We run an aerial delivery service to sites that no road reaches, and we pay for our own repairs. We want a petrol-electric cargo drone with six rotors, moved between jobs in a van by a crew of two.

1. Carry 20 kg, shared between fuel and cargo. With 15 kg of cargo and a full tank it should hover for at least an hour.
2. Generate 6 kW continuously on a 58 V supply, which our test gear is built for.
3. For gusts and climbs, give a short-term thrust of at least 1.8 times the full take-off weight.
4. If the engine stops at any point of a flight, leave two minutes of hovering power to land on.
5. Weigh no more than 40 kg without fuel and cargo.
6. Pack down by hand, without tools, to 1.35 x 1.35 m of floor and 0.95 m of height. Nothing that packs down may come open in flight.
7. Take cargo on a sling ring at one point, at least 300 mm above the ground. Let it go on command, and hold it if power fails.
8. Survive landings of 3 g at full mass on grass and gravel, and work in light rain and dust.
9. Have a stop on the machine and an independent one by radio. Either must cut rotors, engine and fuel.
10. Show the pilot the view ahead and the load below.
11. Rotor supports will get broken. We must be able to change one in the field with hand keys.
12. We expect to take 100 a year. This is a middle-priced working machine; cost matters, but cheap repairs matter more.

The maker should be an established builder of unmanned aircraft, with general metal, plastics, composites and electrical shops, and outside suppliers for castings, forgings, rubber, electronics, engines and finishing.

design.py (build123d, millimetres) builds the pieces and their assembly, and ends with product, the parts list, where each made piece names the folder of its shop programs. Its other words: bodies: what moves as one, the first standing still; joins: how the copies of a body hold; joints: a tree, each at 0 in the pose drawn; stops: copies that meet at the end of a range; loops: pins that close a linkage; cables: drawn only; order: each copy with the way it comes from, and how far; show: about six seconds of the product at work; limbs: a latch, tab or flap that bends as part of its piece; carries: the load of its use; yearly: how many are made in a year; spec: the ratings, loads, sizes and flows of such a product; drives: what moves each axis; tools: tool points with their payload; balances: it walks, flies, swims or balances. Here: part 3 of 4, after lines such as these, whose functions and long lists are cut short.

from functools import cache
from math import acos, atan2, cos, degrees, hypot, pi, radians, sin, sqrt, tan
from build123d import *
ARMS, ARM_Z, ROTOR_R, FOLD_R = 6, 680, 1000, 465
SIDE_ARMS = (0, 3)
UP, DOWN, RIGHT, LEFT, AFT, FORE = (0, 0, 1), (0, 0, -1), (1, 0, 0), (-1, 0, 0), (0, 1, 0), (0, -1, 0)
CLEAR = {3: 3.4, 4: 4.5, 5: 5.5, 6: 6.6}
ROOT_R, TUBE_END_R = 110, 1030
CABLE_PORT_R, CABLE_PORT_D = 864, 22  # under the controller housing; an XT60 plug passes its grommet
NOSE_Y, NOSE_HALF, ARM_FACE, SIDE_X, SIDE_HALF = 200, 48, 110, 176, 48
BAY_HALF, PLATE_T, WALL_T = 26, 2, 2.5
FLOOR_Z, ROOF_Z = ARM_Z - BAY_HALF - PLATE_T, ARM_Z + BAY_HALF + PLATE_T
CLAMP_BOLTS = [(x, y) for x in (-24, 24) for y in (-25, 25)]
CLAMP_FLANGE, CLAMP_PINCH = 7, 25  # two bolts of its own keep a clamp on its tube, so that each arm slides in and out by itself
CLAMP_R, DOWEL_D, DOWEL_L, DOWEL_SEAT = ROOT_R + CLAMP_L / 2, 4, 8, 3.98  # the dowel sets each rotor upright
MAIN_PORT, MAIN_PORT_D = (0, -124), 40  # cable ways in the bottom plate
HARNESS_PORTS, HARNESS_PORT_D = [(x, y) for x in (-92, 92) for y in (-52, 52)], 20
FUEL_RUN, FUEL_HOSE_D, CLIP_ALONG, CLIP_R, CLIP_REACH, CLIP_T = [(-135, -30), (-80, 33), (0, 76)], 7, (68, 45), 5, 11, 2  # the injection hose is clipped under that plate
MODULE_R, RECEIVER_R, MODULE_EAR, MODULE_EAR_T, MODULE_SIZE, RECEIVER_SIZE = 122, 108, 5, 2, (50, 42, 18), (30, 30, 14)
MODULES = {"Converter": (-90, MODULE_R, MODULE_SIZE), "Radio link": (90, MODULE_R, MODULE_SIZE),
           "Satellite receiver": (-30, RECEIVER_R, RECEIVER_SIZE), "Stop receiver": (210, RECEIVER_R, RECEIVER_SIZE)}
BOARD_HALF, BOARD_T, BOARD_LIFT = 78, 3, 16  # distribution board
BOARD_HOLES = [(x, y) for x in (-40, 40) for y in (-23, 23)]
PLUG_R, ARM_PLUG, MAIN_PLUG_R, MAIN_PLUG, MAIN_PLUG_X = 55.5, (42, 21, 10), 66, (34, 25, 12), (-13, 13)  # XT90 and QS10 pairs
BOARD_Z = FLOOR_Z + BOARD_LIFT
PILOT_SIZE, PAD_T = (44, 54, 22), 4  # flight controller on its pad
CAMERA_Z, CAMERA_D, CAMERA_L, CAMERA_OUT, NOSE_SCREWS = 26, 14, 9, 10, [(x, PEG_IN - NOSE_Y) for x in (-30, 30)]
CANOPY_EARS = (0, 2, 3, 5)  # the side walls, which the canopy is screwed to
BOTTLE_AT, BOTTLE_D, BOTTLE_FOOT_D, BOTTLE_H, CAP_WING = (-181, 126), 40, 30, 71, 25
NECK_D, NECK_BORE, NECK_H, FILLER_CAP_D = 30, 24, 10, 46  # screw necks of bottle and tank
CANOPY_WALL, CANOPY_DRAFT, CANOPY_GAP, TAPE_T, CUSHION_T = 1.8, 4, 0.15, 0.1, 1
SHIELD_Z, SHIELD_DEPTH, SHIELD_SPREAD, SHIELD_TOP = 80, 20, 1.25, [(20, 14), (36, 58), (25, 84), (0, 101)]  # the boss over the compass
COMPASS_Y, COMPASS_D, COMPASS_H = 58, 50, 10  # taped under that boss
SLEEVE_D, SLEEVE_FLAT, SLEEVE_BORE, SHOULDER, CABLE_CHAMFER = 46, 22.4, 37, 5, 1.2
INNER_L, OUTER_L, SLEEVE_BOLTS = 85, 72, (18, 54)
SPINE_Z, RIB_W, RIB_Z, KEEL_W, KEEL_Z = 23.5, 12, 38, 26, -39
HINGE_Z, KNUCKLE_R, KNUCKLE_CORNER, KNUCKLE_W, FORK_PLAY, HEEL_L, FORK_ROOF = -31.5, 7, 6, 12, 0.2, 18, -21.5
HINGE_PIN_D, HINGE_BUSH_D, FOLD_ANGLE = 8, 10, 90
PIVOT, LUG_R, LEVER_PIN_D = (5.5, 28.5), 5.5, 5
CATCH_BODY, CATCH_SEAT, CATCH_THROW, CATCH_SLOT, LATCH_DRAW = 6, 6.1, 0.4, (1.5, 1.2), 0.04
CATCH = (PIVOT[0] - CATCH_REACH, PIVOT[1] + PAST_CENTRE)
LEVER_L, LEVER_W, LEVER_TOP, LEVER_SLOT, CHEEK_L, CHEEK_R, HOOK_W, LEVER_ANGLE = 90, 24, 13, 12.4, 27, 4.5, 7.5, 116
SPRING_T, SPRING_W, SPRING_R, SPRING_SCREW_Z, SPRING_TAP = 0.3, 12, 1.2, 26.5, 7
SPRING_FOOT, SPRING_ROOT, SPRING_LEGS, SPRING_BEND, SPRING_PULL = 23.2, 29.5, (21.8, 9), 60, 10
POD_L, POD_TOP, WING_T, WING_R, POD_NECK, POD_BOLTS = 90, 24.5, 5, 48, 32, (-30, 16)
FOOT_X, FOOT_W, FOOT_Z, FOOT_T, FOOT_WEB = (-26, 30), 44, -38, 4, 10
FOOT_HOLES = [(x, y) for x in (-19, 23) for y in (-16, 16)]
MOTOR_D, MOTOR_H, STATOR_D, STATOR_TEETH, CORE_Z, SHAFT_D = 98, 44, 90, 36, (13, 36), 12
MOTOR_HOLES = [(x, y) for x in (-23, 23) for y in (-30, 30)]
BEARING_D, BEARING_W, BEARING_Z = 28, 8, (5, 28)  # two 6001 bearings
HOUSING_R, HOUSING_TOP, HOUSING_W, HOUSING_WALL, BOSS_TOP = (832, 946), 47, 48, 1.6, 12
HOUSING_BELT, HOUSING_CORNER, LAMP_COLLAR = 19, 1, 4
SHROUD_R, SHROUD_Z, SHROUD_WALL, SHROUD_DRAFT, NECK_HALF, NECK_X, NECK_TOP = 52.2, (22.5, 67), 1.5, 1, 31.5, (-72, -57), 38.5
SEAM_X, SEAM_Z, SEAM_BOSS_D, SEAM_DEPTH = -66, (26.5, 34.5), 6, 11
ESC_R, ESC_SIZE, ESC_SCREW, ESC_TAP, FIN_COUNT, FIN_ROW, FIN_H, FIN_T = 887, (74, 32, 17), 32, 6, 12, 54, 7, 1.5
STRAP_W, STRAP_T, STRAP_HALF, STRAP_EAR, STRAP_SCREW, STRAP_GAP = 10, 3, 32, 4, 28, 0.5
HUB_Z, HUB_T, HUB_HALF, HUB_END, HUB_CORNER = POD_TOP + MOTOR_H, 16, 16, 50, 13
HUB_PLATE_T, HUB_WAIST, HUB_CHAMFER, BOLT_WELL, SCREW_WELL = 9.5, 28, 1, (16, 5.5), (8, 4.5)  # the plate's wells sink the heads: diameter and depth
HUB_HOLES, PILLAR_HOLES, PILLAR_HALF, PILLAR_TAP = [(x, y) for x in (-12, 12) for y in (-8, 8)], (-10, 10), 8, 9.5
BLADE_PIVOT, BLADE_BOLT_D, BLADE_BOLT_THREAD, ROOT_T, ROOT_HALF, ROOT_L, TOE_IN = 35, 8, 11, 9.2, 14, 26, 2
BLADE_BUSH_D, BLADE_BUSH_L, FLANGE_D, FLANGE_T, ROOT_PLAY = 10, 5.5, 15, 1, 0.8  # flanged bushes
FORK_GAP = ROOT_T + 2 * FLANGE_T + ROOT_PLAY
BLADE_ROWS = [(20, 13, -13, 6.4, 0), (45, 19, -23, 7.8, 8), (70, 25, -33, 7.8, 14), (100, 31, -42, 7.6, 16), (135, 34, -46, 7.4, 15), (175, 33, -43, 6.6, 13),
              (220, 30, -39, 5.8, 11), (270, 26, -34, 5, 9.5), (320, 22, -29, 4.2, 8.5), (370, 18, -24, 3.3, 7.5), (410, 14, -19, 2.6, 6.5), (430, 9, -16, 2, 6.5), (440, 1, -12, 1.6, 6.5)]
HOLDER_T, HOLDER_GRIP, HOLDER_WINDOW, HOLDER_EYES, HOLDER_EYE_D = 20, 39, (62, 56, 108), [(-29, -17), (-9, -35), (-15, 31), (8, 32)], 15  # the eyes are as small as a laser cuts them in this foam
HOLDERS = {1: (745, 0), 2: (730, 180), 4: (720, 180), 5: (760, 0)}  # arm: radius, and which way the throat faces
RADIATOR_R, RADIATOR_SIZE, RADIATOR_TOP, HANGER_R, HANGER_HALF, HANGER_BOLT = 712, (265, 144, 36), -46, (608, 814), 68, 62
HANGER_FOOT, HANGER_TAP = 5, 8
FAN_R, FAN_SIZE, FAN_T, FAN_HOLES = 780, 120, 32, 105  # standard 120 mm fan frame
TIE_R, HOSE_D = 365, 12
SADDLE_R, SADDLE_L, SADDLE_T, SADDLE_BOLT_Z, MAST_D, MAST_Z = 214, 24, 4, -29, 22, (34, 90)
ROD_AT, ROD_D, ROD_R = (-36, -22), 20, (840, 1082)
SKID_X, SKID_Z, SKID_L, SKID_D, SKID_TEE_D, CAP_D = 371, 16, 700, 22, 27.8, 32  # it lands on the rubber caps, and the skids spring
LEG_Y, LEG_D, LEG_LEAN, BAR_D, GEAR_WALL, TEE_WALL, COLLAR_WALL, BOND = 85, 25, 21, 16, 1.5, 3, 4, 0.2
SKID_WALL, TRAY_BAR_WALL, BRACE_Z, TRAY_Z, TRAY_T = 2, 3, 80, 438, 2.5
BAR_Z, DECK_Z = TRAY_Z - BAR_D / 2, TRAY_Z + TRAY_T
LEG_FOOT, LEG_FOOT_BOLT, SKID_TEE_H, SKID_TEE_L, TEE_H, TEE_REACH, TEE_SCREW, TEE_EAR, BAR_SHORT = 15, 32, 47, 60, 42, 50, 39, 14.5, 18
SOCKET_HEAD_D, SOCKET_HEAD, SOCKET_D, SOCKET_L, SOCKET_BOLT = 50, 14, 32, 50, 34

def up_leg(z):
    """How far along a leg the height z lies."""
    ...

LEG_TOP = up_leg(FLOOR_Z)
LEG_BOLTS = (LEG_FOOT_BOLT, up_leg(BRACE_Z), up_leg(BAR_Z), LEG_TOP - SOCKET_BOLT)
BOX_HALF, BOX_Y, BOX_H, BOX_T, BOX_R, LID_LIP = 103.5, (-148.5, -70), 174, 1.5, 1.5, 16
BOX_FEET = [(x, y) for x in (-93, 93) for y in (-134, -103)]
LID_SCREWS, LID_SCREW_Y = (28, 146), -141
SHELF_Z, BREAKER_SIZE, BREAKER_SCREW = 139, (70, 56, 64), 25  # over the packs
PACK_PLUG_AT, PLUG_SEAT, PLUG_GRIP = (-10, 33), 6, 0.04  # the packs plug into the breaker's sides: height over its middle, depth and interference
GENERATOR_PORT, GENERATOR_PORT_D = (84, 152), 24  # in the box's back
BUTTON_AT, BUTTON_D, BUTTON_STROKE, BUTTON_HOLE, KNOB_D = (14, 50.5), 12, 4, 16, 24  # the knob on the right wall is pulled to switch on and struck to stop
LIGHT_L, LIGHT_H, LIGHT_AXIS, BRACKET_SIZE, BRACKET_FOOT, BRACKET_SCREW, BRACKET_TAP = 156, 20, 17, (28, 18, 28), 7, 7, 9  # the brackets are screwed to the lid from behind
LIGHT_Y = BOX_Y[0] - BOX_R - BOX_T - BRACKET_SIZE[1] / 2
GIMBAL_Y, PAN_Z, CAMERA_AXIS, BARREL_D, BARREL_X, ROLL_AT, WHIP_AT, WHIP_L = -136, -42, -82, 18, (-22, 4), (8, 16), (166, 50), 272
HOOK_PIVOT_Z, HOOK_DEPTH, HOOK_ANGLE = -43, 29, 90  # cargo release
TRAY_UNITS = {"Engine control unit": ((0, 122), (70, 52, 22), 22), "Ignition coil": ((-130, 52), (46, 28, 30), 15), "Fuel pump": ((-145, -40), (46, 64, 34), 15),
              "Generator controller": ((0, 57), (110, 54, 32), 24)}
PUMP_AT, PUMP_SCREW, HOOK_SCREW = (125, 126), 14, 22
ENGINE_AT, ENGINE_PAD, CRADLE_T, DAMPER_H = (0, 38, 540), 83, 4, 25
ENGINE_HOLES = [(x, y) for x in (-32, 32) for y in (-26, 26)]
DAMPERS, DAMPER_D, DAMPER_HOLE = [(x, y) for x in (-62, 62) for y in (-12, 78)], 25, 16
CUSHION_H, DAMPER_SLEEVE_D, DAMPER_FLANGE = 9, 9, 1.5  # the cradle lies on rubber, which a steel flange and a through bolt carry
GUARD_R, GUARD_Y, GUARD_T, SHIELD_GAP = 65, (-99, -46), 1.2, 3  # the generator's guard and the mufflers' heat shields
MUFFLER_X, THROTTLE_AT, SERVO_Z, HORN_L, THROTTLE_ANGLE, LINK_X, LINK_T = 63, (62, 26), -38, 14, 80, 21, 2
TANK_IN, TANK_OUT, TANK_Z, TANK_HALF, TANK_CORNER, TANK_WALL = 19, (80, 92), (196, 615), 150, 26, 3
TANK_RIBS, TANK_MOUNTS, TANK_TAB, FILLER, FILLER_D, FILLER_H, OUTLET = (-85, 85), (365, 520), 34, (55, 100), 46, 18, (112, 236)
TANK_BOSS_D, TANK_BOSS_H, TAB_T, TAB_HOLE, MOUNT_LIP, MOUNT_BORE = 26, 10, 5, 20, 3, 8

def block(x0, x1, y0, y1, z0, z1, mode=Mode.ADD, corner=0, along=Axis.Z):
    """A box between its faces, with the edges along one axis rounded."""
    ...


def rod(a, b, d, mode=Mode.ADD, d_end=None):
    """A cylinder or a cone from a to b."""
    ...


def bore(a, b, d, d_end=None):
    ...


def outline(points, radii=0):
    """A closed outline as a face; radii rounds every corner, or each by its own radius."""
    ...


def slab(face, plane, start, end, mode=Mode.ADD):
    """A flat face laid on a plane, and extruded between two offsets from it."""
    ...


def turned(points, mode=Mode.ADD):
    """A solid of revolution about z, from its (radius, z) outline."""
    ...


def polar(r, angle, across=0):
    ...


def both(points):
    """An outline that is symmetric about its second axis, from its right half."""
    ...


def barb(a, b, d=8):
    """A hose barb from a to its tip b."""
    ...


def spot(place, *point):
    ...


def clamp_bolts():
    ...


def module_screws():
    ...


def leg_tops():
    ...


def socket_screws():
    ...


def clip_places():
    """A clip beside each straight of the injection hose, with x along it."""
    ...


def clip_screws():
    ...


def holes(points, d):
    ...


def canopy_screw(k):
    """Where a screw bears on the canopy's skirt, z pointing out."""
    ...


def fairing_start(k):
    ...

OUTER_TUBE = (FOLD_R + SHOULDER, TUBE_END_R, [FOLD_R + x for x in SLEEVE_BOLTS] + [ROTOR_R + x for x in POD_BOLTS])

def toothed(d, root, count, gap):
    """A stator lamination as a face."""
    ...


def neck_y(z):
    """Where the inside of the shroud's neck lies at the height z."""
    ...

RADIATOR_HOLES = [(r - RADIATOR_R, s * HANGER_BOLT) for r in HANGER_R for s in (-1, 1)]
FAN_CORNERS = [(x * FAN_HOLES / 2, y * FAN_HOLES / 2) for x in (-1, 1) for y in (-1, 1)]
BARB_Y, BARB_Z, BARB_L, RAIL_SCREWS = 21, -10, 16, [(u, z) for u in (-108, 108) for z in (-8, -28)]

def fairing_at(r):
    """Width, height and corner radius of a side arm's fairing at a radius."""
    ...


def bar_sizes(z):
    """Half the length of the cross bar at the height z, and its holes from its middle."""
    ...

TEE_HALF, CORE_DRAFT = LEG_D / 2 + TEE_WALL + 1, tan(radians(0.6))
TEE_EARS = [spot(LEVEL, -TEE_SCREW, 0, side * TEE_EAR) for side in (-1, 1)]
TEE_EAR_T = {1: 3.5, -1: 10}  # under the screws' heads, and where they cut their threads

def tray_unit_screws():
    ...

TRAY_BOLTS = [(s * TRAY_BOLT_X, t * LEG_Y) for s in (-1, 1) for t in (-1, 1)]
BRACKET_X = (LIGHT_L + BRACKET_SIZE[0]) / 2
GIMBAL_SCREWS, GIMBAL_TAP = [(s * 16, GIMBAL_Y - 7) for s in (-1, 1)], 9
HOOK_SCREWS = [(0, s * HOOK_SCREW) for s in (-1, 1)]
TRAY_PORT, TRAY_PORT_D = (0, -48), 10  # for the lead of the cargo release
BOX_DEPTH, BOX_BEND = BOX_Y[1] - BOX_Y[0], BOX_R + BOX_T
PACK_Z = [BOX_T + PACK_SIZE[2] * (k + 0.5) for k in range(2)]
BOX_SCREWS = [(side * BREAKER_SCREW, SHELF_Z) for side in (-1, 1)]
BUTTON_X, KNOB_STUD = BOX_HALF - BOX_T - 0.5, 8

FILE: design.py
# ======== Generator set

def make_engine_cradle():
    (x, y0), (_, y1), mid = DAMPERS[2], DAMPERS[3], ENGINE_AT[1]
    half = [(x + 8, y0 - 22), (x + 20, y0 + 6), (44, mid - 22), (44, mid + 22), (x + 20, y1 - 6), (x + 8, y1 + 22), (26, mid + 37)]
    with BuildPart() as cradle:
        with BuildSketch():
            add(outline(both([(26, mid - 37)] + half), 10))
            with Locations((0, mid)):
                RectangleRounded(40, 44, 8, mode=Mode.SUBTRACT)
            holes(DAMPERS, DAMPER_HOLE)
            holes([(u, mid + v) for u, v in ENGINE_HOLES], CLEAR[6])
        extrude(amount=CRADLE_T)
    return cradle.part


DAMPER_BORE = DAMPER_SLEEVE_D - 0.2


def make_damper():
    """The upper half of a mount, whose spigot fills the cradle's hole."""
    r, spigot, inside = DAMPER_D / 2, DAMPER_HOLE / 2, DAMPER_BORE / 2
    with BuildPart() as damper:
        turned([(inside, -CRADLE_T), (spigot, -CRADLE_T), (spigot, 0), (r, 0), (r, 3), (r - 2, 9), (r - 2, DAMPER_H - 9), (r, DAMPER_H - 3), (r, DAMPER_H), (inside, DAMPER_H)])
    return damper.part


SERVO_SCREWS, CASE_BACK, FILTER_Y, PLUG_X = [(-3, SERVO_Z - 14), (-3, SERVO_Z + 34)], 50, 132, 148
GLAND_X, GLAND_Y, GLAND_Z = 12, (-35, -27, -19), -48  # the phase leads leave under the crankcase, behind the guard


def make_engine():
    """Crankcase, two opposed cylinders, generator stator and throttle body; the crank lies along y."""
    ty, tz = THROTTLE_AT
    with BuildPart() as engine:
        block(-38, 38, -46, CASE_BACK, -42, 42, corner=18, along=Axis.Y)
        block(-45, 45, -44, 46, -4, 4, corner=6)
        block(-20, 20, -30, 30, 40, ENGINE_PAD - 10, corner=8)
        block(-42, 42, -35, 35, ENGINE_PAD - 12, ENGINE_PAD, corner=9)
        block(-12, 6, CASE_BACK - 8, CASE_BACK, SERVO_Z - 19, -30, corner=4, along=Axis.Y)
        block(-GLAND_X, GLAND_X, GLAND_Y[0] - 7, GLAND_Y[-1] + 7, GLAND_Z - 6, -40, corner=3)
        for side in (-1, 1):
            block(side * 36, side * 122, -33, 33, -33, 33, corner=16, along=Axis.X)
            block(side * 44, side * 52, -37, 37, -37, 37, corner=8, along=Axis.X)
            rod((side * 122, 0, 0), (side * 134, 0, 0), 62, d_end=50)
            rod((side * 134, 0, 0), (side * PLUG_X, 0, 0), 19)
            block(side * (MUFFLER_X - 8), side * (MUFFLER_X + 22), 30, 47, -16, 16, corner=6, along=Axis.Y)
            rod((side * 108, 0, 30), (side * 108, 0, 52), 14)
            barb((side * 108, 0, 45), (side * 130, 0, 45))
            barb((side * 112, 30, -12), (side * 112, 50, -12))
        rod((0, -46, 0), (0, -86, 0), 44)
        slab(toothed(110, 80, 18, 3), Plane.XZ, 60, 84)
        bore((0, -86, 0), (0, 40, 0), 20)
        rod((0, -32, 0), (0, 32, 0), 66, Mode.SUBTRACT)
        rod((0, CASE_BACK, tz), (0, FILTER_Y, tz), 34)
        rod((0, 76, tz + 12), (0, 76, tz + 42), 15)
        bore((0, CASE_BACK + 1, tz), (0, FILTER_Y, tz), 24)
        bore((-17, ty, tz), (17, ty, tz), 6)
        for x, y in ENGINE_HOLES:
            bore((x, y, ENGINE_PAD), (x, y, ENGINE_PAD - 12), 6)
        for x, z in SERVO_SCREWS:
            bore((x, CASE_BACK, z), (x, CASE_BACK - 7, z), 3)
    return engine.part


def make_crankshaft():
    """With the generator's magnet bell, about z."""
    with BuildPart() as crank:
        turned([(0, -39.9), (9.97, -39.9), (9.97, -31.9), (31, -31.9), (31, -22), (9.97, -22), (9.97, 22), (31, 22), (31, 31.9), (9.97, 31.9), (9.97, 87), (16, 87), (18, 91), (58, 91),
                (58, 85), (55.6, 85), (55.6, 59), (58, 59), (58, 55), (62, 55), (62, 92), (59, 95), (0, 95)])
        for k in range(6):
            x, y = polar(38, 60 * k)
            bore((x, y, 88), (x, y, 95), 22)
    return crank.part


def make_generator_guard():
    """A vented drum round the magnet bell, about z; its back lies against the crankcase."""
    r, t, (front, back) = GUARD_R, GUARD_T, (-y for y in GUARD_Y)
    with BuildPart() as guard:
        turned([(22, back), (r + t, back), (r + t, front), (0, front), (0, front - t), (r, front - t), (r, back + t), (22, back + t)])
        for k in range(12):
            add(Rot(0, 0, 30 * k) * Pos(24, -4, front - 24) * Solid.make_box(r, 8, 24), mode=Mode.SUBTRACT)
            add(Rot(0, 0, 30 * k + 15) * Pos(r - 14, -4, back) * Solid.make_box(20, 8, 20), mode=Mode.SUBTRACT)
    return guard.part


def make_muffler_shield():
    """In the frame of the right muffler: a sheet that stands off its inner side on two studs, and turns over its top and under its foot."""
    x, z, t = 24 + SHIELD_GAP, 54 + SHIELD_GAP, 0.5
    with BuildPart() as shield:
        slab(outline([(20, z + t), (-x - t, z + t), (-x - t, -z - t), (20, -z - t), (20, -z), (-x, -z), (-x, z), (20, z)], [0, 8 + t, 8 + t, 0, 0, 8, 8, 0]), Plane.XZ, -66, -5)
        for v in (-30, 30):
            rod((-x, 35, v), (-24, 35, v), 8)
    return shield.part


def make_muffler():
    with BuildPart() as muffler:
        block(-24, 24, 0, 66, -54, 54, corner=7, along=Axis.Y)
        block(-23, 23, 1, 65, -53, 53, Mode.SUBTRACT, 6, Axis.Y)
        for z, d, out, floor in ((-36, 26, 12, 64), (4, 14, 6, 66), (38, 14, 6, 66)):  # the tail pipe, and two blind wells
            rod((0, 65, z), (0, 66 + out, z), d)
            bore((0, floor, z), (0, 66 + out, z), d - 3)
    return muffler.part


def make_air_filter():
    with BuildPart() as cleaner:
        turned([(16.5, -8), (20, -8), (20, -1), (35, 1), (38, 6), (38, 24), (35, 28), (27, 29), (27, 33), (24, 35), (0, 35), (0, 24), (12, 24), (12, 0), (16.5, 0)])
        turned([(20, -7.5), (20.6, -7.5), (20.6, -1.5), (20, -1.5)])
        rod((-9, 22, -4.5), (9, 22, -4.5), 6)
    return cleaner.part


def crank_arm():
    """A lever with a grooved pin for the link, about the x axis, its pin toward +y."""
    slab(outline([(-5, -5), (HORN_L + 4, -3.5), (HORN_L + 4, 3.5), (-5, 5)], 3), Plane.YZ, LINK_X - 3.5, LINK_X - 0.1)
    end = LINK_X + LINK_T + 0.1
    rod((LINK_X - 1, HORN_L, 0), (end, HORN_L, 0), 3.95)
    rod((end, HORN_L, 0), (end + 0.65, HORN_L, 0), 3.2)
    rod((end + 0.65, HORN_L, 0), (end + 2, HORN_L, 0), 3.95)


def make_throttle_lever():
    with BuildPart() as lever:
        crank_arm()
        rod((-19, 0, 0), (LINK_X - 3, 0, 0), 5.95)
        rod((-19, 0, 0), (-17.1, 0, 0), 9)
    return lever.part


def make_servo_case():
    """About its output shaft; its lugs lie against the crankcase."""
    back = CASE_BACK - THROTTLE_AT[0]
    with BuildPart() as case:
        block(-22, 16, back, back + 21, -10, 30, corner=2, along=Axis.X)
        block(-9, 3, back, back + 2.5, -18, 38)
        bore((4, 0, 0), (16, 0, 0), 6)
        bore((4, 0, 0), (7, 0, 0), 9)
        for x, z in SERVO_SCREWS:
            bore((x, back, z - SERVO_Z), (x, back + 2.5, z - SERVO_Z), CLEAR[3])
    return case.part


def make_servo_horn():
    with BuildPart() as horn:
        crank_arm()
        rod((4.05, 0, 0), (LINK_X - 3, 0, 0), 5.95)
        rod((4.05, 0, 0), (6.95, 0, 0), 8.9)
    return horn.part


LINK_L, LINK_HOLE = THROTTLE_AT[1] - SERVO_Z, 4.2


def make_throttle_link():
    with BuildPart() as link:
        with BuildSketch():
            SlotCenterPoint((LINK_L / 2, 0), (0, 0), 9)
            holes([(0, 0), (LINK_L, 0)], LINK_HOLE)
        extrude(amount=LINK_T)
    return link.part


# ======== Fuel tank

def tank_bosses():
    return [(s * (LEG_Y - TANK_TAB), z) for s in (-1, 1) for z in TANK_MOUNTS]


def tank_body(inset=0):
    (z0, z1), (low, high), (x, y) = TANK_Z, TANK_OUT, FILLER
    with BuildPart() as solid:
        slab(outline([(TANK_IN + inset, z0 + inset), (low - inset, z0 + inset), (high - inset, z1 - inset), (TANK_IN + inset, z1 - inset)]), Plane.XZ, inset - TANK_HALF, TANK_HALF - inset)
        fillet(solid.edges(), TANK_CORNER - inset)
        for rib in TANK_RIBS:
            bore((TANK_IN - 16, rib, z0), (TANK_IN - 16, rib, z1), 40 + 2 * inset)
            bore((low + 16, rib, z0), (high + 16, rib, z1), 40 + 2 * inset)
        neck, top, flare = FILLER_D / 2 - inset, z1 + FILLER_H - inset, z1 + 5 - 0.4 * inset
        filler = outline([(0, flare - 22), (neck + 8, flare - 22), (neck + 8, flare - 12), (neck, flare), (neck, top), (0, top)], [0, 0, 0, 3 + inset, 6 - inset, 0])
        revolve(Pos(x, y) * Plane.XZ.location * filler, Axis((x, y, 0), (0, 0, 1)))
    return solid.part


OUTLET_BORE, FILLER_BORE, NECK_FLANGE = 14, 28, (34, 2)


def make_fuel_tank():
    (x, y), top = FILLER, TANK_Z[1] + FILLER_H
    with BuildPart() as tank:
        add(tank_body())
        add(tank_body(TANK_WALL), mode=Mode.SUBTRACT)
        bore((x, y, top - TANK_WALL - 1), (x, y, top), FILLER_BORE)
        bore((TANK_IN, *OUTLET), (TANK_IN + TANK_WALL + 1, *OUTLET), OUTLET_BORE)
    return tank.part


def make_filler_neck():
    (flange, thick), r = NECK_FLANGE, NECK_BORE / 2
    with BuildPart() as neck:
        turned([(r, -TANK_WALL), (FILLER_BORE / 2, -TANK_WALL), (FILLER_BORE / 2, 0), (flange / 2, 0), (flange / 2, thick), (NECK_D / 2, thick), (NECK_D / 2, thick + NECK_H), (r, thick + NECK_H)])
    return neck.part


def make_tank_boss():
    r, high = TANK_BOSS_D / 2, TANK_BOSS_H
    with BuildPart() as boss:
        turned([(0, 0), (r, 0), (r, high), (2.5, high), (2.5, 1), (0, 1)])
    return boss.part


def make_tank_mount():
    """A flanged rubber bush, whose shank points to -z; two of them meet in each hole of a bracket."""
    r, shank, inside = TANK_BOSS_D / 2, TAB_HOLE / 2, MOUNT_BORE / 2
    with BuildPart() as mount:
        turned([(inside, -TAB_T / 2), (shank, -TAB_T / 2), (shank, 0), (r, 0), (r, MOUNT_LIP), (inside, MOUNT_LIP)])
    return mount.part


def make_tank_outlet():
    with BuildPart() as outlet:
        turned([(0, 3), (11, 3), (11, 0), (OUTLET_BORE / 2, 0), (OUTLET_BORE / 2, -5), (0, -5)])
        rod((0, 0, 3), (0, 0, 16), 10)
        barb((0, 0, 11), (18, 0, 11), 5)
        bore((0, 0, -5), (0, 0, 12.5), 3)
        bore((0, 0, 11), (18, 0, 11), 2.8)
    return outlet.part


MOUNT_X = (TANK_IN - TANK_BOSS_H - TAB_T - 2 * MOUNT_LIP, TANK_IN - TANK_BOSS_H)
TAB_X, TAB_R, PINCH_X, PINCH_HALF = (MOUNT_X[0] + MOUNT_LIP, MOUNT_X[1] - MOUNT_LIP), 15, -21, 7


def make_tank_bracket():
    """A slit collar on the leg, with a tab toward +y."""
    with BuildPart() as bracket:
        rod((0, 0, -11), (0, 0, 11), LEG_D + 2 * COLLAR_WALL)
        block(*TAB_X, 0, TANK_TAB, -11, 11)
        rod((TAB_X[0], TANK_TAB, 0), (TAB_X[1], TANK_TAB, 0), 2 * TAB_R)
        block(PINCH_X - 6, 0, -PINCH_HALF, PINCH_HALF, -11, 11, corner=2)
        bore((0, 0, -11), (0, 0, 11), LEG_D + 0.1)
        block(PINCH_X - 6, 0, -1, 1, -11, 11, Mode.SUBTRACT)
        bore((PINCH_X, -PINCH_HALF, 0), (PINCH_X, PINCH_HALF, 0), CLEAR[4])
        bore((TAB_X[0], TANK_TAB, 0), (TAB_X[1], TANK_TAB, 0), TAB_HOLE)
    return bracket.part


# ======== Where each copy sits, what it moves with, and the order in which it is fitted

WORLD, BODY = Location(), Pos(0, 0, ARM_Z)
at, bodies, order, joins, joints, stops, drives, limbs, cables = {}, {"frame": []}, [], [], [], [], [], [], []

# Machine screws that have no locknut are set with threadlocker. Bolts across tubes are shear pins, and only just nipped up
SCREWS = {
    "Clamp bolt": ("ISO4762", 4, 60), "Cross bolt": ("ISO4762", 4, 55), "Cap screw M4x40": ("ISO4762", 4, 40),
    "Saddle bolt": ("ISO4762", 4, 65), "Tray bolt": ("ISO7380", 4, 25), "Pinch bolt": ("ISO4762", 4, 20), "Cap screw M4x8": ("ISO4762", 4, 8),
    "Cap screw M4x10": ("ISO4762", 4, 10), "Cap screw M4x12": ("ISO4762", 4, 12), "Hub screw": ("ISO4762", 4, 22),
    "Button screw M4x8": ("ISO7380", 4, 8), "Button screw M3x6": ("ISO7380", 3, 6), "Cap screw M3x8": ("ISO4762", 3, 8), "Cap screw M3x12": ("ISO4762", 3, 12),
    "Tank screw": ("ISO7380", 5, 20), "Engine screw": ("ISO4762", 6, 14), "Damper bolt": ("ISO4762", 6, 50),
    "Cover screw": ("TAPPING", 2.9, 9.5), "Housing screw": ("TAPPING", 2.9, 13),
}


def facing(point, way):
    return Location(Plane(point, z_dir=way))


def way_in(frame, way):
    return [round(v, 6) for v in (frame * Pos(*way)).position - frame.position]


def point_in(frame, *point):
    return [round(v, 3) for v in spot(frame, *point)]


def put(name, place, body="frame"):
    at.setdefault(name, []).append(place)
    copy = f"{name}-{len(at[name])}"
    bodies.setdefault(body, []).append(copy)
    return copy


def step(steps, copies, way, travel, frame=WORLD):
    steps.append({"put": list(copies), "from": way_in(frame, way), "travel": travel})


def fit(steps, name, place, way=UP, travel=80, frame=WORLD, body="frame"):
    """One copy, brought in along a straight line; place and way are given in frame."""
    copy = put(name, frame * place, body)
    step(steps, [copy], way, travel, frame)
    return copy


def fit_all(steps, name, points, way, frame=WORLD, body="frame", travel=None):
    """Screws, nuts and their like: each comes along its own axis, which points toward way."""
    copies = [put(name, frame * facing(p, way), body) for p in points]
    step(steps, copies, way, travel or (SCREWS[name][2] + 3 if name in SCREWS else 14), frame)
    return copies


def bolt_through(steps, name, points, way, half, frame=WORLD, body="frame"):
    """Bolts with their locknuts, through a grip of twice half about each point."""
    fit_all(steps, name, [Vector(p) + Vector(way) * half for p in points], way, frame, body)
    fit_all(steps, "Locknut M4", [Vector(p) - Vector(way) * half for p in points], -Vector(way), frame, body)


def group(steps, name, own, way, travel, frame=WORLD):
    steps.append({"group": name, "steps": own})
    step(steps, ["@" + name], way, travel, frame)


def hinge(name, on, moves, frame, point, axis, **more):
    joints.append({"name": name, "type": "hinge", "on": on, "moves": moves, "at": point_in(frame, *point), "axis": way_in(frame, axis), **more})


def servo_axis(name, on, moves, by, frame, point, axis, reach, rated, peak, speed, **more):
    hinge(name, on, moves, frame, point, axis, range=reach)
    drives.append({"joint": name, "by": by, "rated": rated, "peak": peak, "speed": speed, **more})


def arm_frame(k):
    return BODY * Rot(0, 0, 360 * k / ARMS)


def leg_frame(side, y):
    """z up the leg from the skid's axis, x outward."""
    return Rot(0, 0, 90 - 90 * side) * Pos(SKID_X, side * y, SKID_Z) * Rot(0, -LEG_LEAN, 0)

def build_gear():
    """Two A-frames, each of two legs, a brace and a tray bar; the skids join them. Bars and skids are bonded into their tees, and all is only bolted to the legs."""
    skid_tees = {}
    for y in (-LEG_Y, LEG_Y):
        for name, z in (("Brace", BRACE_Z), ("Tray bar", BAR_Z)):
            half, own = bar_sizes(z)[0], []
            bar = fit(own, name, Pos(-half, y, z))
            for side in (-1, 1):
                frame = leg_frame(side, y) * Pos(0, 0, up_leg(z))
                halves = [fit(own, "Tee half " + letter, WORLD, way, 25, frame) for letter, way in (("B", FORE), ("A", AFT))]
                fit_all(own, "Housing screw", [(x, TEE_EAR_T[1], v) for x, _, v in TEE_EARS], AFT, frame)
                joins.extend([copy, bar, "glue"] for copy in halves)
            group(order, bar, own, FORE if y < 0 else AFT, 60)
        for side in (-1, 1):
            frame = leg_frame(side, y)
            leg = fit(order, "Leg", Pos(0, 0, LEG_FOOT) * Rot(0, -90, 0), DOWN, 680, frame)
            if side < 0:
                for u in TANK_MOUNTS[::-1]:
                    bracket = put("Tank bracket", frame * Pos(0, 0, u) * Rot(180 if y < 0 else 0, 0, 0))
                    order.insert(-1, {"put": [bracket], "from": way_in(frame, RIGHT), "travel": 60})
                    joins.append([bracket, leg, "clamp"])
                bolt_through(order, "Pinch bolt", [(PINCH_X, 0, u) for u in TANK_MOUNTS], AFT if y < 0 else FORE, PINCH_HALF, frame)
            skid_tees[side, y] = fit(order, "Skid tee", WORLD, DOWN, 40, frame)
            fit(order, "Leg socket", Pos(0, 0, LEG_TOP), UP, 45, frame)
            out = AFT if side * y > 0 else FORE
            bolt_through(order, "Cap screw M4x40", [(0, 0, u) for u in LEG_BOLTS[:3]], out, TEE_HALF, frame)
            bolt_through(order, "Cap screw M4x40", [(0, 0, LEG_BOLTS[3])], out, SOCKET_D / 2, frame)
    for side in (-1, 1):
        skid = fit(order, "Skid", Pos(side * SKID_X, -SKID_L / 2, SKID_Z) * Rot(0, 0, 90), FORE, 500)
        joins.extend([skid_tees[side, y], skid, "glue"] for y in (-LEG_Y, LEG_Y))
        for end in (-1, 1):
            joins.append([fit_all(order, "Skid cap", [(side * SKID_X, end * SKID_L / 2, SKID_Z)], (0, end, 0), travel=30)[0], skid, "press"])


BOX = Pos(0, BOX_Y[1], DECK_Z + BOX_H / 2) * Rot(90, 0, 0)
BREAKER_AT = BOX * Pos(0, SHELF_Z - BOX_H / 2, BOX_T)


def build_front_box(steps):
    own, mid, inner = [], BOX_H / 2, BOX_HALF - BOX_T
    box = fit(own, "Front box", BOX)
    nuts = fit_all(own, "Clinch nut M4", [(x, y, DECK_Z + BOX_T) for x, y in BOX_FEET], UP)
    for side in (-1, 1):
        nuts += fit_all(own, "Clinch nut M3", [(side * inner, LID_SCREW_Y, DECK_Z + z) for z in LID_SCREWS], (-side, 0, 0))
    joins.extend([nut, box, "press"] for nut in nuts)
    joins.append([fit(own, "Main grommet", Pos(*MAIN_PORT, DECK_Z + BOX_H - BOX_T), UP, 20), box, "snap"])
    joins.append([fit(own, "Generator grommet", Pos(GENERATOR_PORT[0], GENERATOR_PORT[1] - mid, 0), DOWN, 20, BOX), box, "snap"])
    breaker = [put("Breaker", BREAKER_AT), put("Breaker button", BREAKER_AT, "button")]
    own.append({"put": breaker, "path": [[-3, 0, 0], [0, -90, 0]]})
    joints.append({"name": "breaker", "type": "slide", "on": "frame", "moves": "button", "at": point_in(BREAKER_AT, BUTTON_X - 8, *BUTTON_AT), "axis": list(RIGHT),
                   "range": [0, BUTTON_STROKE], "holds_by": breaker})
    stops.extend({"joint": "breaker", "at": end, "between": breaker} for end in (0, BUTTON_STROKE))
    fit_all(own, "Button screw M4x8", [(x, z - mid, 0) for x, z in BOX_SCREWS], DOWN, BOX)
    fit_all(own, "Stop knob", [(BUTTON_X, *BUTTON_AT)], RIGHT, BREAKER_AT, "button")
    group(steps, "front box", own, FORE, 130)
    fit_all(steps, "Cap screw M4x8", [(x, y, TRAY_Z) for x, y in BOX_FEET], DOWN)


def build_packs():
    """They go in last and come out first; the lower one lifts over the heads of the gimbal's screws."""
    y, z = PACK_PLUG_AT
    for k, height in enumerate(PACK_Z):
        place = Pos(0, BOX_Y[1] - BOX_T, DECK_Z + height)
        pack = put("Battery pack", place * Rot(0, 180 * k, 0))
        order.append({"put": [pack], "path": [[0, 0, 4 if k == 0 else 1], [0, -110, 0]]})
        strap = put("Battery strap", place)
        order.append({"put": [strap], "in_place": "threaded"})
        joins.append([strap, pack, "tie"])  # a hook-and-loop strap through two slots of the box
    for side in (-1, 1):
        mouth_at = Plane((side * (BREAKER_SIZE[0] / 2 - PLUG_SEAT), y - MAIN_PLUG[2] / 2, z), x_dir=(side, 0, 0), z_dir=AFT)
        plug = put("Pack plug", BREAKER_AT * Location(mouth_at))
        order.append({"put": [plug], "path": [[side * (PLUG_SEAT + 2), 0, 0], [0, -90, 0]]})
        joins.append([plug, "Breaker-1", "press"])


def build_lid():
    """It carries the light bar."""
    foot, light, own = DECK_Z + BRACKET_FOOT, [], []
    parts = [put(name, Pos(0, LIGHT_Y, foot + LIGHT_AXIS)) for name in ("Light bar", "Light lens")]
    step(light, parts, UP, 30)
    joins.append([*parts, "glue"])
    for side in (-1, 1):
        fit(light, "Light bracket", Pos(side * BRACKET_X, LIGHT_Y, foot), (side, 0, 0), 20)
        fit_all(light, "Cap screw M4x40", [(side * (LIGHT_L / 2 + BRACKET_SIZE[0]), LIGHT_Y, foot + LIGHT_AXIS)], (side, 0, 0))
    fit(own, "Box lid", Pos(0, BOX_Y[0] - BOX_BEND, DECK_Z + BOX_H / 2) * Rot(-90, 0, 0))
    group(own, "light", light, FORE, 20)
    fit_all(own, "Button screw M4x8", [(side * BRACKET_X, BOX_Y[0] - BOX_R, foot + BRACKET_SCREW) for side in (-1, 1)], AFT)
    group(order, "lid", own, FORE, 30)
    for side in (-1, 1):
        fit_all(order, "Button screw M3x6", [(side * (BOX_HALF + BOX_T + 0.1), LID_SCREW_Y, DECK_Z + z) for z in LID_SCREWS], (side, 0, 0))


def build_tray():
    tray = put("Tray", Pos(0, 0, TRAY_Z))
    order.append({"put": [tray], "path": [[0, 0, 13], [0, -330, 0]]})
    joins.append([fit_all(order, "Tray grommet", [(*TRAY_PORT, TRAY_Z)], UP)[0], tray, "snap"])
    bolt_through(order, "Tray bolt", [(x, y, (DECK_Z + TRAY_Z - BAR_D) / 2) for x, y in TRAY_BOLTS], UP, (BAR_D + TRAY_T) / 2)
    for name, ((x, y), _, _) in TRAY_UNITS.items():
        fit(order, name, Pos(x, y, DECK_Z), UP, 40)
    for side in (-1, 1):
        fit(order, "Coolant pump", Pos(side * PUMP_AT[0], PUMP_AT[1], DECK_Z), UP, 40)
    fit_all(order, "Cap screw M4x10", [(x, y, TRAY_Z) for x, y in tray_unit_screws()], DOWN)

    release, gimbal = Pos(0, 0, TRAY_Z), Pos(0, GIMBAL_Y, TRAY_Z)
    case, hook = put("Release case", release), put("Release hook", release * Pos(0, 0, HOOK_PIVOT_Z), "hook")
    step(order, [case, hook], DOWN, 40)
    fit_all(order, "Cap screw M4x10", [(x, y, DECK_Z) for x, y in HOOK_SCREWS], UP)
    servo_axis("release", "frame", "hook", [case, hook], release, (0, 0, HOOK_PIVOT_Z), LEFT, [0, HOOK_ANGLE], 6, 9, 45, brake=True)
    build_front_box(order)
    base, yoke, arm, head = [put("Gimbal " + part, gimbal, body) for part, body in (("base", "frame"), ("yoke", "yoke"), ("arm", "gimbal arm"), ("head", "camera"))]
    step(order, [base, yoke, arm, head], DOWN, 40)
    fit_all(order, "Cap screw M3x12", [(x, y, DECK_Z + BOX_T) for x, y in GIMBAL_SCREWS], UP)
    servo_axis("camera pan", "frame", "yoke", [base, yoke], gimbal, (0, 0, PAN_Z), UP, [-160, 160], 0.05, 0.1, 90)
    servo_axis("camera roll", "yoke", "gimbal arm", [yoke, arm], gimbal, (*ROLL_AT, CAMERA_AXIS), AFT, [-30, 30], 0.015, 0.03, 90)
    servo_axis("camera tilt", "gimbal arm", "camera", [arm, head], gimbal, (BARREL_X[1], 0, CAMERA_AXIS), RIGHT, [-25, 90], 0.015, 0.03, 90)
    whips = [(s * WHIP_AT[0], WHIP_AT[1]) for s in (-1, 1)]
    step(order, [put("Whip antenna", Pos(x, y, TRAY_Z)) for x, y in whips], DOWN, 20)
    fit_all(order, "Thin nut M6", [(x, y, DECK_Z) for x, y in whips], UP)


TANK = leg_frame(-1, 0)


def build_tank():
    own = []
    tank = fit(own, "Fuel tank", TANK)
    fittings = fit_all(own, "Tank boss", [(TANK_IN, y, z) for y, z in tank_bosses()], LEFT, TANK)
    fittings.append(fit(own, "Tank outlet", Pos(TANK_IN, *OUTLET) * Rot(0, -90, 0), LEFT, 20, TANK))
    spout = TANK * Pos(*FILLER, TANK_Z[1] + FILLER_H)
    fittings.append(put("Filler neck", spout))
    step(own, [fittings[-1], put("Fuel cap", spout * Pos(0, 0, NECK_FLANGE[1]))], UP, 20, TANK)
    joins.extend([fitting, tank, "weld"] for fitting in fittings)
    for x, way in ((MOUNT_X[0] + MOUNT_LIP, LEFT), (MOUNT_X[1] - MOUNT_LIP, RIGHT)):
        mounts = fit_all(order, "Tank mount", [(x, y, z) for y, z in tank_bosses()], way, TANK, travel=6)
        joins.extend([mount, f"Tank bracket-{n}", "press"] for mount, n in zip(mounts, (4, 3, 2, 1)))
    sleeves = [put("Tank sleeve", TANK * facing((MOUNT_X[0], y, z), RIGHT)) for y, z in tank_bosses()]
    step(order, sleeves, LEFT, 14, TANK)
    group(order, "tank", own, RIGHT, 150, TANK)
    fit_all(order, "Tank screw", [(MOUNT_X[0] - 1, y, z) for y, z in tank_bosses()], LEFT, TANK)


ENGINE = Pos(*ENGINE_AT)


def build_generator_set(steps):
    own, (ty, tz), idle = [], THROTTLE_AT, Rot(-THROTTLE_ANGLE / 2, 0, 0)
    throttle, servo = ENGINE * Pos(0, ty, tz), ENGINE * Pos(0, ty, SERVO_Z)
    engine, crank = put("Engine", ENGINE), put("Crankshaft", ENGINE * Rot(90, 0, 0), "crank")
    unit = [engine, crank, put("Throttle lever", throttle * idle, "throttle")]
    for side in (-1, 1):
        muffler = ENGINE * Pos(side * MUFFLER_X, 47, 0)
        unit += [put("Muffler", muffler), put("Muffler shield", muffler * Rot(0, 90 - 90 * side, 0))]
    step(own, unit + [put("Generator guard", ENGINE * Rot(90, 0, 0))], UP, 50)
    case, horn = put("Throttle servo", servo), put("Servo horn", servo * idle, "horn")
    step(own, [case, horn], AFT, 90)
    fit_all(own, "Cap screw M3x8", [(x, CASE_BACK + 2.5, z) for x, z in SERVO_SCREWS], AFT, ENGINE)
    link = put("Throttle link", Location(Plane(spot(servo * idle, LINK_X, HORN_L, 0), x_dir=UP, z_dir=RIGHT)), "link")
    own.append({"put": [link], "path": [[6, 0, 0], [0, 0, -110]]})
    for pivot, body in ((throttle, "throttle"), (servo, "horn")):
        clip = put("Link clip", Location(Plane(spot(pivot * idle, LINK_X + LINK_T + 0.125, HORN_L, 0), x_dir=UP, z_dir=RIGHT)), body)
        step(own, [clip], DOWN, 10)
    joins.append([fit(own, "Air filter", facing((0, FILTER_Y, tz), AFT), AFT, 40, ENGINE), engine, "clamp"])
    cradle, cradle_z = [], ENGINE_AT[2] + ENGINE_PAD
    flange_z = cradle_z - CUSHION_H
    fit(cradle, "Engine cradle", Pos(0, 0, cradle_z))
    rubbers = fit_all(cradle, "Damper", [(x, y, cradle_z + CRADLE_T) for x, y in DAMPERS], UP)
    rubbers += fit_all(cradle, "Damper cushion", [(x, y, cradle_z) for x, y in DAMPERS], DOWN)
    sleeves = [put("Damper sleeve", Pos(x, y, flange_z)) for x, y in DAMPERS]
    step(cradle, sleeves, DOWN, 42)
    joins.extend([sleeve, rubber, "press"] for sleeve, rubber in zip(sleeves * 2, rubbers))
    group(own, "cradle", cradle, UP, 20)
    fit_all(own, "Engine screw", [(x, y, ENGINE_PAD + CRADLE_T) for x, y in ENGINE_HOLES], UP, ENGINE)
    group(steps, "generator set", own, DOWN, 40)
    fit_all(steps, "Damper bolt", [(x, y, FLOOR_Z + PLATE_T) for x, y in DAMPERS], UP)
    fit_all(steps, "Locknut M6", [(x, y, flange_z - DAMPER_FLANGE) for x, y in DAMPERS], DOWN, travel=10)
    hinge("crank", "frame", "crank", ENGINE, (0, 0, 0), AFT)
    servo_axis("throttle servo", "frame", "horn", [case, horn], servo, (LINK_X, 0, 0), RIGHT, [0, THROTTLE_ANGLE], 0.8, 1.2, 400)
    hinge("throttle", "frame", "throttle", throttle, (LINK_X, 0, 0), RIGHT)
    hinge("throttle link", "horn", "link", servo * idle, (LINK_X, HORN_L, 0), RIGHT)
    drives.append({"joint": "crank", "by": [engine, crank], "rated": 10, "peak": 10.5, "speed": 45000})
    return [{"between": ["link", "throttle"], "at": point_in(throttle * idle, LINK_X, HORN_L, 0), "axis": list(RIGHT)}]


def build_floor():
    """The bottom plate, with the generator set under it and the distribution board on it."""
    own = []
    plate = fit(own, "Bottom plate", Pos(0, 0, FLOOR_Z))
    pressed = fit_all(own, "Clinch nut M4", [(x, y, FLOOR_Z) for x, y in clamp_bolts()], DOWN)
    pressed += fit_all(own, "Clinch nut M4", [(x, y, FLOOR_Z + PLATE_T) for x, y in clip_screws()], UP)
    posts = [put("Standoff", Pos(x, y, FLOOR_Z)) for x, y in BOARD_HOLES]
    step(own, posts, DOWN, 20)
    joins.extend([copy, plate, "press"] for copy in pressed + posts)
    grommets = fit_all(own, "Grommet", [(x, y, FLOOR_Z) for x, y in HARNESS_PORTS], UP) + fit_all(own, "Floor grommet", [(*MAIN_PORT, FLOOR_Z)], UP)
    joins.extend([copy, plate, "snap"] for copy in grommets)
    step(own, [put("Hose clip", Pos(0, 0, FLOOR_Z) * place) for place in clip_places()], DOWN, 14)
    fit_all(own, "Cap screw M4x8", [(x, y, FLOOR_Z - CLIP_T) for x, y in clip_screws()], DOWN)
    loops = build_generator_set(own)
    order.append({"group": "floor", "steps": own})
    order.append({"put": ["@floor"], "path": [[0, 0, 4], [0, 420, 0]]})
    fit_all(order, "Cap screw M4x8", [(x, y, FLOOR_Z + PLATE_T) for x, y in socket_screws()], UP)
    leg_posts = [put("Leg post", Pos(x, y, FLOOR_Z + PLATE_T) * Rot(0, -90, 0)) for x, y in leg_tops()]
    step(order, leg_posts, UP, 20)
    joins.extend([post, plate, "glue"] for post in leg_posts)
    board = fit(order, "Distribution board", Pos(0, 0, BOARD_Z), UP, 20)
    top = Pos(0, 0, BOARD_Z + BOARD_T)
    plugs = [put("Arm plug", top * Rot(0, 0, 60 * k) * Pos(PLUG_R, 0, 0)) for k in range(ARMS)]
    plugs += [put("Main plug", top * Rot(0, 0, -90) * Pos(MAIN_PLUG_R, x, 0)) for x in MAIN_PLUG_X]
    step(order, plugs, UP, 20)
    joins.extend([plug, board, "solder"] for plug in plugs)  # each is drawn as a mated pair, whose outer half pulls off with its leads
    fit_all(order, "Cap screw M3x8", [(x, y, BOARD_Z + BOARD_T) for x, y in BOARD_HOLES], UP)
    pad = fit(order, "Damping pad", Pos(0, 0, BOARD_Z + BOARD_T), UP, 20)
    pilot = fit(order, "Flight controller", Pos(0, 0, BOARD_Z + BOARD_T + PAD_T), UP, 20)
    joins.extend([[pad, board, "glue"], [pilot, pad, "glue"]])  # double-sided tape
    return loops


def on_tube(r, up):
    """Where a strap or hanger, milled flat, stands across the tube at the radius r."""
    return Location(Plane((r - up * STRAP_W / 2, 0, 0), x_dir=AFT, z_dir=(up, 0, 0)))


def build_fold(own, k):
    frame, arm, n = arm_frame(k), f"arm {k + 1}", k + 1
    fold = frame * Pos(FOLD_R, 0, 0)
    inner = fit(own, "Inner sleeve", WORLD, frame=fold)
    catch = fit(own, "Catch pin", Location(Plane((CATCH[0], 0, CATCH[1] - CATCH_THROW), x_dir=UP, z_dir=AFT)), AFT, 25, fold)
    spring = fit(own, "Safety spring", Pos(-INNER_L, 0, 0), LEFT, 10, fold)
    fit_all(own, "Button screw M3x6", [(-INNER_L - SPRING_T, 0, SPRING_SCREW_Z)], LEFT, fold)
    root_tube = fit(own, "Inner tube", Pos(ROOT_R, 0, 0), LEFT, 90, frame)
    bolt_through(own, "Cross bolt", [(-x, 0, 0) for x in SLEEVE_BOLTS], FORE if k in (0, 4, 5) else AFT, SLEEVE_FLAT, fold)
    fairing = fit(own, "Side fairing" if k in SIDE_ARMS else "Root fairing", Pos(fairing_start(k), 0, 0), LEFT, 280, frame)
    half = []
    outer = fit(half, "Outer sleeve", WORLD, frame=fold, body=arm)
    bush = fit(half, "Hinge bush", facing((0, -KNUCKLE_W / 2, HINGE_Z), AFT), AFT, 15, fold, arm)
    tube_copy = fit(half, "Outer tube", Pos(OUTER_TUBE[0], 0, 0), RIGHT, 80, frame, arm)
    grommet = fit(half, "Tube grommet", Pos(CABLE_PORT_R, 0, 0), UP, 15, frame, arm)
    bolt_through(half, "Cross bolt", [(x, 0, 0) for x in SLEEVE_BOLTS], FORE if k in (0, 4, 5) else AFT, SLEEVE_FLAT, fold, arm)
    group(own, f"outer half {n}", half, RIGHT, 30, frame)
    fit_all(own, "Hinge pin", [(0, KEEL_W / 2, HINGE_Z)], AFT, fold, travel=32)
    fit(own, "Hinge clip", Location(Plane((0, -KEEL_W / 2 - 0.1, HINGE_Z), x_dir=UP, z_dir=FORE)), DOWN, 15, fold)
    lever = fit(own, "Latch lever", Pos(PIVOT[0], 0, PIVOT[1]), UP, 25, fold, f"lever {n}")
    fit_all(own, "Lever pin", [(PIVOT[0], LEVER_W / 2, PIVOT[1])], AFT, fold, arm, 30)
    fit(own, "Lever clip", Location(Plane((PIVOT[0], -LEVER_W / 2 - 0.1, PIVOT[1]), x_dir=DOWN, z_dir=FORE)), UP, 12, fold, arm)
    joins.extend([[catch, inner, "glue"], [grommet, tube_copy, "snap"], [fairing, root_tube, "glue"], [bush, outer, "press"]])
    hinge(f"fold {n}", "frame", arm, fold, (0, 0, HINGE_Z), AFT, range=[0, FOLD_ANGLE], after={f"latch {n}": 60}, holds_by=[lever, catch])
    hinge(f"latch {n}", arm, f"lever {n}", fold, (PIVOT[0], 0, PIVOT[1]), AFT, range=[0, LEVER_ANGLE], after={f"safety {n}": SPRING_PULL}, holds_by=[spring, lever])
    stops.extend([{"joint": f"fold {n}", "at": angle, "between": [outer, inner]} for angle in (0, FOLD_ANGLE)])
    stops.extend([{"joint": f"latch {n}", "at": 0, "between": [lever, inner]}, {"joint": f"latch {n}", "at": LEVER_ANGLE, "between": [lever, outer]}])
    limbs.append({"name": f"safety {n}", "of": spring, "box": [[-2 * SPRING_W, -SPRING_W, SPRING_ROOT], [1, SPRING_W, 2 * SPRING_ROOT]],
                  "at": point_in(fold, -INNER_L - SPRING_T / 2, 0, SPRING_ROOT), "axis": way_in(fold, FORE), "range": [0, SPRING_PULL]})
    return tube_copy


def build_clamp(own, k):
    frame, half = arm_frame(k) * Pos(CLAMP_R, 0, 0), []
    lower = fit(half, "Root clamp", Rot(180, 0, 0), frame=frame)
    joins.append([fit_all(half, "Clamp dowel", [(0, 0, -BAY_HALF)], UP, frame)[0], lower, "press"])
    group(own, f"clamp {k + 1}", half, DOWN, 30)
    fit(own, "Root clamp", WORLD, UP, 30, frame)
    bolt_through(own, "Pinch bolt", [(0, side * CLAMP_PINCH, 0) for side in (-1, 1)], UP, CLAMP_FLANGE, frame)


def hand(k):
    """1 for a rotor that turns anticlockwise, seen from above."""
    return 1 if k % 2 == 0 else -1


def build_pod(own, k, tube_copy):
    frame, n = arm_frame(k), k + 1
    arm, rotor, axis = f"arm {n}", f"rotor {n}", frame * Pos(ROTOR_R, 0, 0)
    motor, head = axis * Pos(0, 0, POD_TOP), []
    pod = fit(head, "Motor pod", WORLD, frame=axis, body=arm)
    stator, bell = put("Motor stator", motor, arm), put("Motor rotor", motor, rotor)
    inside = [put("Motor bearing", motor * Pos(0, 0, z), arm) for z in BEARING_Z] + [put("Motor winding", motor * p, arm) for p in (Pos(0, 0, CORE_Z[1]), Pos(0, 0, CORE_Z[0]) * Rot(180, 0, 0))]
    step(head, [stator, bell, *inside], UP, 20)
    fit_all(head, "Cap screw M4x10", [(x, y, POD_TOP - WING_T) for x, y in MOTOR_HOLES], DOWN, axis, arm)
    group(own, f"pod {n}", head, RIGHT, 110, frame)
    bolt_through(own, "Cross bolt", [(x, 0, 0) for x in POD_BOLTS], FORE if k in (0, 4, 5) else AFT, SLEEVE_FLAT, axis, arm)
    end = facing((POD_L / 2, 0, 0), RIGHT)
    if k in SIDE_ARMS:
        plug = fit(own, "Pod cap", end, RIGHT, 20, axis, arm)
    else:
        plug = put("Lamp body", axis * end, arm)
        step(own, [plug, put("Lamp lens", axis * end * Pos(0, 0, LAMP_COLLAR), arm)], RIGHT, 20, frame)
    box = []
    fit(box, "Controller housing", Pos(HOUSING_R[0], 0, 0), frame=frame, body=arm)
    fit(box, "Speed controller", Pos(ESC_R, 0, HOUSING_TOP), DOWN, 50, frame, arm)
    fit_all(box, "Button screw M3x6", [(ESC_R + side * ESC_SCREW, 0, HOUSING_TOP) for side in (-1, 1)], UP, frame, arm)
    own.append({"group": f"controller {n}", "steps": box})
    own.append({"put": [f"@controller {n}"], "path": [way_in(frame, (-12, 0, 0)), [0, 0, 50]]})
    middle = HOUSING_R[0] + STRAP_W / 2
    strap = fit(own, "Strap", on_tube(middle, -1), DOWN, 30, frame, arm)
    fit_all(own, "Housing screw", [(middle, s * STRAP_SCREW, -STRAP_GAP - STRAP_EAR) for s in (-1, 1)], DOWN, frame, arm)
    fit(own, "Motor shroud", WORLD, UP, 60, axis, arm)
    for side in (-1, 1):
        fit_all(own, "Cover screw", [(SEAM_X, side * (neck_y(z - 2.75) + SHROUD_WALL), z) for z in SEAM_Z], (0, side, 0), axis, arm)
    joins.extend([[plug, pod, "glue"], [strap, tube_copy, "clamp"]])
    hinge(rotor, arm, rotor, motor, (0, 0, MOTOR_H / 2), (0, 0, hand(k)))
    drives.append({"joint": rotor, "by": [stator, bell], "rated": 5, "peak": 8, "speed": 25200})


def build_propeller(own, k):
    n = k + 1
    rotor, axis = f"rotor {n}", arm_frame(k) * Pos(ROTOR_R, 0, 0)
    hub = fit(own, "Hub", Pos(0, 0, HUB_Z), UP, 15, axis, rotor)
    fit_all(own, "Hub screw", [(x, y, HUB_Z + HUB_T) for x, y in HUB_HOLES], UP, axis, rotor)
    seat, top = HUB_Z + HUB_T, HUB_Z + HUB_T + FORK_GAP
    for side, letter in ((1, "a"), (-1, "b")):
        pivot, body, pair = axis * Pos(0, side * BLADE_PIVOT, seat), f"blade {n}{letter}", []
        spring = fit(own, "Wave spring", WORLD, UP, 15, pivot, rotor)
        low = ROOT_PLAY + FLANGE_T
        blade = fit(pair, "Blade right-hand" if hand(k) > 0 else "Blade left-hand", Pos(0, 0, low + ROOT_T / 2) * Rot(0, 0, 180 + side * TOE_IN), frame=pivot, body=body)
        bushes = [fit_all(pair, "Blade bush", [(0, 0, z)], way, pivot, body, 8)[0] for z, way in ((low, DOWN), (low + ROOT_T, UP))]
        joins.extend([bush, blade, "press"] for bush in bushes)
        group(own, body, pair, (0, side, 0), 90, pivot)
        swing = 180 + 2 * TOE_IN
        hinge(body, rotor, body, pivot, (0, 0, FORK_GAP / 2), (0, 0, -side), range=[0, swing], holds_by=[spring, bushes[0]])
        stops.extend({"joint": body, "at": angle, "between": [blade, hub]} for angle in (0, swing))
    fit(own, "Hub plate", Pos(0, 0, top), UP, 15, axis, rotor)
    fit_all(own, "Cap screw M4x12", [(0, y, top + HUB_PLATE_T - SCREW_WELL[1]) for y in PILLAR_HOLES], UP, axis, rotor)
    fit_all(own, "Blade bolt", [(0, s * BLADE_PIVOT, top + HUB_PLATE_T - BOLT_WELL[1]) for s in (-1, 1)], UP, axis, rotor, 34)


def build_radiator(k, tube_copy):
    frame, arm, own, fan_body = arm_frame(k), f"arm {k + 1}", [], f"fan {k + 1}"
    radiator = fit(own, "Radiator", Pos(RADIATOR_R, 0, RADIATOR_TOP), frame=frame, body=arm)
    collar_r = RADIATOR_R - RADIATOR_SIZE[0] / 2 - BARB_L + 5
    for side in (-1, 1):  # the screws' heads point outward, where a key reaches them
        place = Location(Plane((collar_r, side * BARB_Y, RADIATOR_TOP + BARB_Z), x_dir=DOWN, z_dir=(side, 0, 0)))
        joins.append([fit(own, "Screw clip", place, LEFT, 20, frame, arm), radiator, "clamp"])
    fan = frame * Pos(FAN_R, 0, RADIATOR_TOP - RADIATOR_SIZE[2] - FAN_T)
    parts = [put("Fan frame", fan, arm), put("Fan impeller", fan, fan_body)]
    step(own, parts, DOWN, 20)
    fit_all(own, "Cap screw M4x40", [(x, y, 0) for x, y in FAN_CORNERS], DOWN, fan, arm)
    for r in HANGER_R:
        fit(own, "Radiator hanger", on_tube(r, 1), UP, 20, frame, arm)
    fit_all(own, "Cap screw M4x12", [(RADIATOR_R + x, y, RADIATOR_TOP + HANGER_FOOT) for x, y in RADIATOR_HOLES], UP, frame, arm)
    group(order, f"radiator {k + 1}", own, DOWN, 40)
    for r in HANGER_R:
        joins.append([fit(order, "Strap", on_tube(r, 1), UP, 50, frame, arm), tube_copy, "clamp"])
    fit_all(order, "Cap screw M3x12", [(r, s * STRAP_SCREW, STRAP_GAP + STRAP_EAR) for r in HANGER_R for s in (-1, 1)], UP, frame, arm)
    hinge(fan_body, arm, fan_body, fan, (0, 0, 12), UP)
    drives.append({"joint": fan_body, "by": parts, "rated": 0.008, "peak": 0.012, "speed": 18000})


def build_side_arm(k, tube_copy):
    frame, arm, fairing = arm_frame(k), f"arm {k + 1}", f"Side fairing-{SIDE_ARMS.index(k) + 1}"
    build_radiator(k, tube_copy)
    saddle = fit(order, "Antenna saddle", Pos(SADDLE_R, 0, 0), UP, 70, frame)
    bolt_through(order, "Saddle bolt", [(SADDLE_R, 0, SADDLE_BOLT_Z)], FORE, fairing_at(SADDLE_R - SADDLE_L / 2)[0] / 2 + SADDLE_T, frame)
    mast = fit(order, "Antenna mast", Pos(SADDLE_R, 0, MAST_Z[0]) * Rot(0, -90, 0), UP, 25, frame)
    antenna = fit(order, "Satellite antenna", Pos(SADDLE_R, 0, MAST_Z[1]), UP, 20, frame)
    tie = put("Hose tie", frame * Pos(TIE_R - 7, 0, 0))
    order.append({"put": [tie], "in_place": "tied"})
    joins.extend([[saddle, fairing, "glue"], [mast, saddle, "glue"], [antenna, mast, "glue"], [tie, fairing, "tie"]])
    if k == 0:
        axis = frame * Pos(ROTOR_R, 0, 0)
        bracket = fit(order, "Rod bracket", WORLD, DOWN, 20, axis, arm)
        fit_all(order, "Cap screw M3x8", [(x, y, FOOT_Z - 4) for x, y in FOOT_HOLES[::2]], DOWN, axis, arm)
        joins.append([fit(order, "Rod antenna", facing((ROD_R[0], *ROD_AT), RIGHT), RIGHT, 220, frame, arm), bracket, "glue"])

def build_airframe():
    """The body is closed first; then each arm slides in between the plates and is bolted before the next."""
    nose = []
    housing = fit(nose, "Nose housing", BODY)
    joins.append([fit(nose, "Nose camera", Pos(0, -NOSE_Y - CAMERA_OUT, CAMERA_Z), AFT, 25, BODY), housing, "glue"])
    group(order, "nose", nose, UP, 60)
    fit_all(order, "Cover screw", [(x, y, FLOOR_Z) for x, y in NOSE_SCREWS], DOWN)
    walls = [put(name, BODY * Rot(0, 0, turn)) for name in ("Side wall A", "Side wall B") for turn in (0, 180)]
    step(order, walls + [put("Tail panel", BODY)], UP, 60)
    roof = []
    plate = fit(roof, "Top plate", Pos(0, 0, ROOF_Z - PLATE_T))
    joins.extend([nut, plate, "press"] for nut in fit_all(roof, "Clinch nut M3", [(x, y, ROOF_Z - PLATE_T) for x, y in module_screws()], DOWN))
    group(order, "roof", roof, UP, 30)
    tubes = []
    for k in range(ARMS):
        own = []
        tubes.append(build_fold(own, k))
        build_pod(own, k, tubes[k])
        build_clamp(own, k)
        group(order, f"arm {k + 1}", own, RIGHT, 110, arm_frame(k))
        fit_all(order, "Clamp bolt", [(CLAMP_R + x, y, ROOF_Z - ARM_Z) for x, y in CLAMP_BOLTS], UP, arm_frame(k))
    for name, (bearing, r, _) in MODULES.items():
        fit(order, name, Rot(0, 0, bearing) * Pos(r, 0, ROOF_Z), UP, 20)
    fit_all(order, "Button screw M3x6", [(x, y, ROOF_Z + MODULE_EAR_T) for x, y in module_screws()], UP)
    top = []
    canopy = fit(top, "Canopy", BODY)
    joins.append([fit(top, "Compass", Pos(0, COMPASS_Y, SHIELD_Z - TAPE_T), DOWN, 60, BODY), canopy, "glue"])  # double-sided tape
    group(order, "canopy", top, UP, 60)
    for k in CANOPY_EARS:
        fit_all(order, "Canopy washer", [(0, 0, 0)], UP, BODY * canopy_screw(k))
        fit_all(order, "Cover screw", [(0, 0, CUSHION_T)], UP, BODY * canopy_screw(k))
    step(order, [put(name, Pos(*BOTTLE_AT, FLOOR_Z + PLATE_T + z)) for name, z in (("Header bottle", 0), ("Coolant cap", BOTTLE_H))], UP, 100)
    fit_all(order, "Thin nut M12", [(*BOTTLE_AT, FLOOR_Z)], DOWN, travel=22)
    for k in SIDE_ARMS:
        build_side_arm(k, tubes[k])
    for k in range(ARMS):
        build_propeller(order, k)
    for k, (r, turn) in HOLDERS.items():
        frame, body, clear = arm_frame(k), f"holder {k + 1}", ROTOR_R - BLADE_ROWS[-1][0] - HOLDER_T / 2 - 1
        holder = put("Blade holder", frame * Pos(r, 0, 0) * Rot(0, 0, turn) * Location(Plane((-HOLDER_T / 2, 0, 0), x_dir=AFT, z_dir=RIGHT)), body)
        order.append({"put": [holder], "path": [way_in(frame, (clear - r, 0, 0)), way_in(frame, (0, -110 * cos(radians(turn)), 0))]})
        # Before a flight it is slid off the blades' tips, and then pulled sideways off the tube; the joint has only the first move
        joints.append({"name": body, "type": "slide", "on": f"arm {k + 1}", "moves": body, "at": point_in(frame, r, 0, 0), "axis": way_in(frame, LEFT),
                       "range": [0, r - clear], "loose": True, "holds_by": [holder, tubes[k]]})


build_gear()
build_tank()
build_tray()
loops = build_floor()
build_airframe()
build_packs()
build_lid()
